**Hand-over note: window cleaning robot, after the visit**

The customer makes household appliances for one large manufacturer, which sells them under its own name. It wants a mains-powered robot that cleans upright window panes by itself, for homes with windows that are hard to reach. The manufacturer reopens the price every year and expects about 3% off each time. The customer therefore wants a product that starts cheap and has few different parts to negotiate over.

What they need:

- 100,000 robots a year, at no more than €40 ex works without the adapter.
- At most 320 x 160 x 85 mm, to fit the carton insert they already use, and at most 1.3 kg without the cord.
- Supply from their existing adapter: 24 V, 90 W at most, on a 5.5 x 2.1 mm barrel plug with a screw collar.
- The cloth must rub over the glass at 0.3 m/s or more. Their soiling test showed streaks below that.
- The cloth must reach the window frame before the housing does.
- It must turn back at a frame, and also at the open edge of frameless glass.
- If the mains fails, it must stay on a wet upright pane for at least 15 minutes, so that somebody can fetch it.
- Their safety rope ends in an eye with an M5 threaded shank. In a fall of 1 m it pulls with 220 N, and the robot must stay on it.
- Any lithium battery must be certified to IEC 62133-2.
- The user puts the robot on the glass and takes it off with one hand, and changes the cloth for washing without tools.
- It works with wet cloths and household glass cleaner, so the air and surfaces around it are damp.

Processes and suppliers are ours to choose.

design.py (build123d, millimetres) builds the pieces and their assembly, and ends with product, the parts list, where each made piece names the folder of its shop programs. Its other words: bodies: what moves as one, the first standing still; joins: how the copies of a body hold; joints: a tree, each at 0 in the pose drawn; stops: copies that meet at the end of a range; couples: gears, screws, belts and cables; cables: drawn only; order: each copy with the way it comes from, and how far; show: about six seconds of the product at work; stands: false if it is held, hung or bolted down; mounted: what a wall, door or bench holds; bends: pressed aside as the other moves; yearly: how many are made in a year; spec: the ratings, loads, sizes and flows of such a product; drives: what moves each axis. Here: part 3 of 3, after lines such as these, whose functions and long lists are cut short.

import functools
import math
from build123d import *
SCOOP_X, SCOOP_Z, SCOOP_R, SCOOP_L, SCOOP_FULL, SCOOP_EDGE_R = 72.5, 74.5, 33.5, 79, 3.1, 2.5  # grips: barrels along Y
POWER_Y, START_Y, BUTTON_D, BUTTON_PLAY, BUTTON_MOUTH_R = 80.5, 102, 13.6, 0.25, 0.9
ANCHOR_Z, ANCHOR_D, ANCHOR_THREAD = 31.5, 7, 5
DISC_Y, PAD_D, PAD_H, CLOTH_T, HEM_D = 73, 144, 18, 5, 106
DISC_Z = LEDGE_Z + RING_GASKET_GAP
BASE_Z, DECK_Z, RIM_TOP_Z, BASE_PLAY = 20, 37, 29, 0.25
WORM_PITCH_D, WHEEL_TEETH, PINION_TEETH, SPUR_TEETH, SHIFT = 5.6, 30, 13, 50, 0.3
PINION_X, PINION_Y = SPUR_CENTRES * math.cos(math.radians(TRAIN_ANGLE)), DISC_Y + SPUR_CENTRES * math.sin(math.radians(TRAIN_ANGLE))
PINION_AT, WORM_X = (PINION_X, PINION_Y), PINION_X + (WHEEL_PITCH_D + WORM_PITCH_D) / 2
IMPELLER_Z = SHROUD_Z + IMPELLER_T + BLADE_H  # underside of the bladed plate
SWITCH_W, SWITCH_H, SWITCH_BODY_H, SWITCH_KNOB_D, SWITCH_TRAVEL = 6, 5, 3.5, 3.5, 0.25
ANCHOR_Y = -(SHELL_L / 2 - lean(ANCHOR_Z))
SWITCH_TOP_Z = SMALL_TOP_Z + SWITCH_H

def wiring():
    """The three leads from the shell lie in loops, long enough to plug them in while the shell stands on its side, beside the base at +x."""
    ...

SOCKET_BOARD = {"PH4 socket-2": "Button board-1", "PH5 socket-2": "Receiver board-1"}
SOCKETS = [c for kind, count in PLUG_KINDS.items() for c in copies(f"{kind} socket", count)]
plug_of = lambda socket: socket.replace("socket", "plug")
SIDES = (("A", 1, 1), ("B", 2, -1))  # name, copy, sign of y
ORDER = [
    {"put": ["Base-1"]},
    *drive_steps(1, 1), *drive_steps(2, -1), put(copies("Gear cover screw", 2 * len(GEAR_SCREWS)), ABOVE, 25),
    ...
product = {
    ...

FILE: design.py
    "joins": [
        ["Window-1", "Shell-1", "glue"], ["Light pipe-1", "Shell-1", "glue"], ["Duct gasket-1", "Duct cover-1", "glue"], ["Impeller shroud-1", "Impeller-1", "weld"],
        ["Impeller-1", "Fan rotor-1", "press"], ["Rope anchor-1", "Shell-1", "press"], ["Cord ferrule-1", "Cord grommet-1", "press"], ["Tap membrane-1", "Duct cover-1", "glue"],
        ["Pressure tube-1", "Duct cover-1", "press"], ["Power button-1", "Switch knob-1", "rests"], ["Start button-1", "Switch knob-2", "rests"],
        *[join for n in (1, 2) for join in (
            [f"Worm-{n}", f"Drive rotor-{n}", "press"], [f"Worm wheel-{n}", f"Pinion-{n}", "press"], [f"Pinion axle-{n}", "Base-1", "press"], [f"Disc wheel-{n}", f"Disc shaft-{n}", "press"],
            [f"Bearing outer ring-{2 * n - 1}", "Base-1", "press"], [f"Bearing outer ring-{2 * n}", f"Gear cover-{n}", "press"], [f"Disc hub-{n}", f"Disc-{n}", "press"],
            [f"Bearing inner ring-{2 * n - 1}", f"Disc shaft-{n}", "press"], [f"Bearing inner ring-{2 * n}", f"Disc shaft-{n}", "press"],
            [f"Cloth ring-{n}", f"Disc-{n}", "snap"],  # the barbs overlap by 0.5 and let go on ramps, so that the pad peels off by hand
            [f"Disc seal-{n}", "Base-1", "glue"], [f"Battery pad-{n}", "Battery-1", "glue"], [f"Switch-{n}", "Button board-1", "solder"])],
        # The plugs hold by a friction lock and come off by hand
        *[join for s in SOCKETS for join in ([s, SOCKET_BOARD.get(s, "Main board-1"), "solder"], [plug_of(s), s, "press"])],
    ],
    "joints": [
        {"name": "disc A", "type": "hinge", "on": "disc A", "moves": "chassis", "at": [0, DISC_Y, DECK_Z], "axis": [0, 0, -1]},
        {"name": "disc B", "type": "hinge", "on": "chassis", "moves": "disc B", "at": [0, -DISC_Y, DECK_Z], "axis": [0, 0, 1]},
        *[{"name": f"pinion {end}", "type": "hinge", "on": "chassis", "moves": f"pinion {end}", "at": [sign * PINION_X, sign * PINION_Y, DECK_Z], "axis": [0, 0, 1]} for end, _, sign in SIDES],
        *[{"name": f"worm {end}", "type": "hinge", "on": "chassis", "moves": f"worm {end}", "at": [sign * WORM_X, sign * PINION_Y, DECK_Z], "axis": [0, sign, 0]} for end, _, sign in SIDES],
        {"name": "fan", "type": "hinge", "on": "chassis", "moves": "fan", "at": [0, 0, IMPELLER_Z], "axis": [0, 0, 1]},
        *[{"name": name, "type": "slide", "on": "chassis", "moves": name, "at": [0, y, SWITCH_TOP_Z], "axis": [0, 0, -1], "range": [0, SWITCH_TRAVEL]}
          for name, y in (("power button", POWER_Y), ("start button", START_Y))],
    ],
    "bends": [[f"Disc seal-{n}", f"Disc-{n}"] for n in (1, 2)],
    "stops": [{"joint": name, "at": SWITCH_TRAVEL, "between": [f"Switch knob-{n}", f"Switch-{n}"]} for n, name in enumerate(("power button", "start button"), 1)],
    "couples": [couple for end, n, _ in SIDES for couple in (
        {"follows": f"pinion {end}", "drive": f"disc {end}", "ratio": -SPUR_TEETH / PINION_TEETH, "between": [f"Pinion-{n}", f"Disc wheel-{n}"]},
        {"follows": f"worm {end}", "drive": f"pinion {end}", "ratio": -WHEEL_TEETH, "between": [f"Worm-{n}", f"Worm wheel-{n}"]})],
    # Discs: 115:1 at 60% (the greased worm 62%, the spurs 96%) gives 70 rpm at 0.35 N m, 0.85 N m at 0.57 A and 58 rpm, and 1.5 N m at the bridges' limit. The controller sets the suction so that
    # a pad drags with 13.5 N, 1.2 x the weight: with the seal 0.85 N m for half of the time, and as the pivot at most 0.82 N m. A motor so loses under 4 W, and rises about 30 K in the exhaust.
    # Teeth at 0.85 N m: 43 N and 19 MPa at the root on the disc wheel, 19 N and 15 MPa on the worm wheel, each on the tip of one tooth alone.
    # Fan: 5.5 mN m an ampere; 4400 Pa at 27,300 rpm and 3.4 A. On the battery 2500 Pa at 20,600 rpm takes 11.8 V of back-EMF and 26 W, for 20 minutes;
    # both pads then press with 57 N, and hold 13.6 N of the robot's 11.2 N at a friction of 0.24 (wet cloth).
    "drives": [
        *[{"joint": f"disc {end}", "by": [f"Drive motor-{n}", f"Drive rotor-{n}"], "rated": 0.85, "peak": 1.5, "speed": 420} for end, n, _ in SIDES],
        {"joint": "fan", "by": ["Fan motor-1", "Fan rotor-1"], "rated": 0.02, "peak": 0.022, "speed": 163800},
    ],
    # Rails: 24 V 3.75 A from the adapter, by the cord, J1 (two cores and contacts a pole) and the 5 A fuse F1; 14.8 V 2 A from the battery on J2, with its thermistor, the 3 A fuse F2 and the switch Q2;
    # VM, either of these through D1 or D2; 16.6 V 0.3 A from the charger U6, behind its blocking diode D6; 3.3 V 0.2 A from U5.
    # Fan motor: bridges U4 on VM (8 A peak), commutated and limited to 4 A by U9, two leads and contacts a phase from J3. Drive motors: bridges U2 and U3 on VM, limited to 1 A by their shunts and cut off
    # by the controller when they stall, two leads each from J4 and J5.
    # Buttons: four leads to J6. The power button closes Q2 and the controller holds it by Q3, until a press of two seconds lets it go; the battery then loses about 20 uA.
    # The start button has the controller stop both bridges and leave the fan running. Receiver and lamps: five leads to J7.
    # Gyro U7, with an accelerometer that finds level, and pressure sensor U8 sit on the main board, the latter over the pressure tube and its membrane. Q1 switches the buzzer on 3.3 V. There are no brakes or encoders.
    "cables": wiring(),
    # The plugs and the connector hang on their leads: those from the shell are plugged in while it stands beside the base. The cord is threaded through shell, grommet and clamp
    # before its ferrule is crimped on and its contacts go into their plug
    "order": ORDER,
    "show": [
        {"move": {"power button": SWITCH_TRAVEL}, "seconds": 0.2}, {"move": {"power button": 0, "start button": SWITCH_TRAVEL, "fan": 720}, "seconds": 0.4},
        {"move": {"start button": 0, "fan": 3600, "disc A": 40, "disc B": -400}, "seconds": 1.2},
        {"move": {"fan": 7200, "disc A": -40, "disc B": 200}, "seconds": 1.8},
        {"move": {"fan": 10080, "disc A": 30, "disc B": -300}, "seconds": 1.6},
        {"move": {"fan": 12240, "disc A": 0, "disc B": 0}, "seconds": 0.9},
    ],
    # The rope takes a fall of 1 m; each disc takes 4400 Pa on a sealed circle of 120.
    "spec": {"grams": 1140, "volts": 24, "watts": 90,
             "loads": [{"on": "Rope anchor-1", "newtons": 220, "way": [0, -1, 0], "at": [0, round(ANCHOR_Y, 1), ANCHOR_Z]},
                       {"on": "Disc-2", "newtons": 50, "way": [0, 0, 1], "at": [0, -DISC_Y, DISC_Z]}, {"joint": "disc B", "newton_metres": 1.5}],
             "flows": [{"of": "air", "bar": 0.044, "in": [-32, DISC_Y, DISC_Z + 1], "out": [SCOOP_X - SCOOP_R + 1, 0, 62], "bore": 1}]},
}
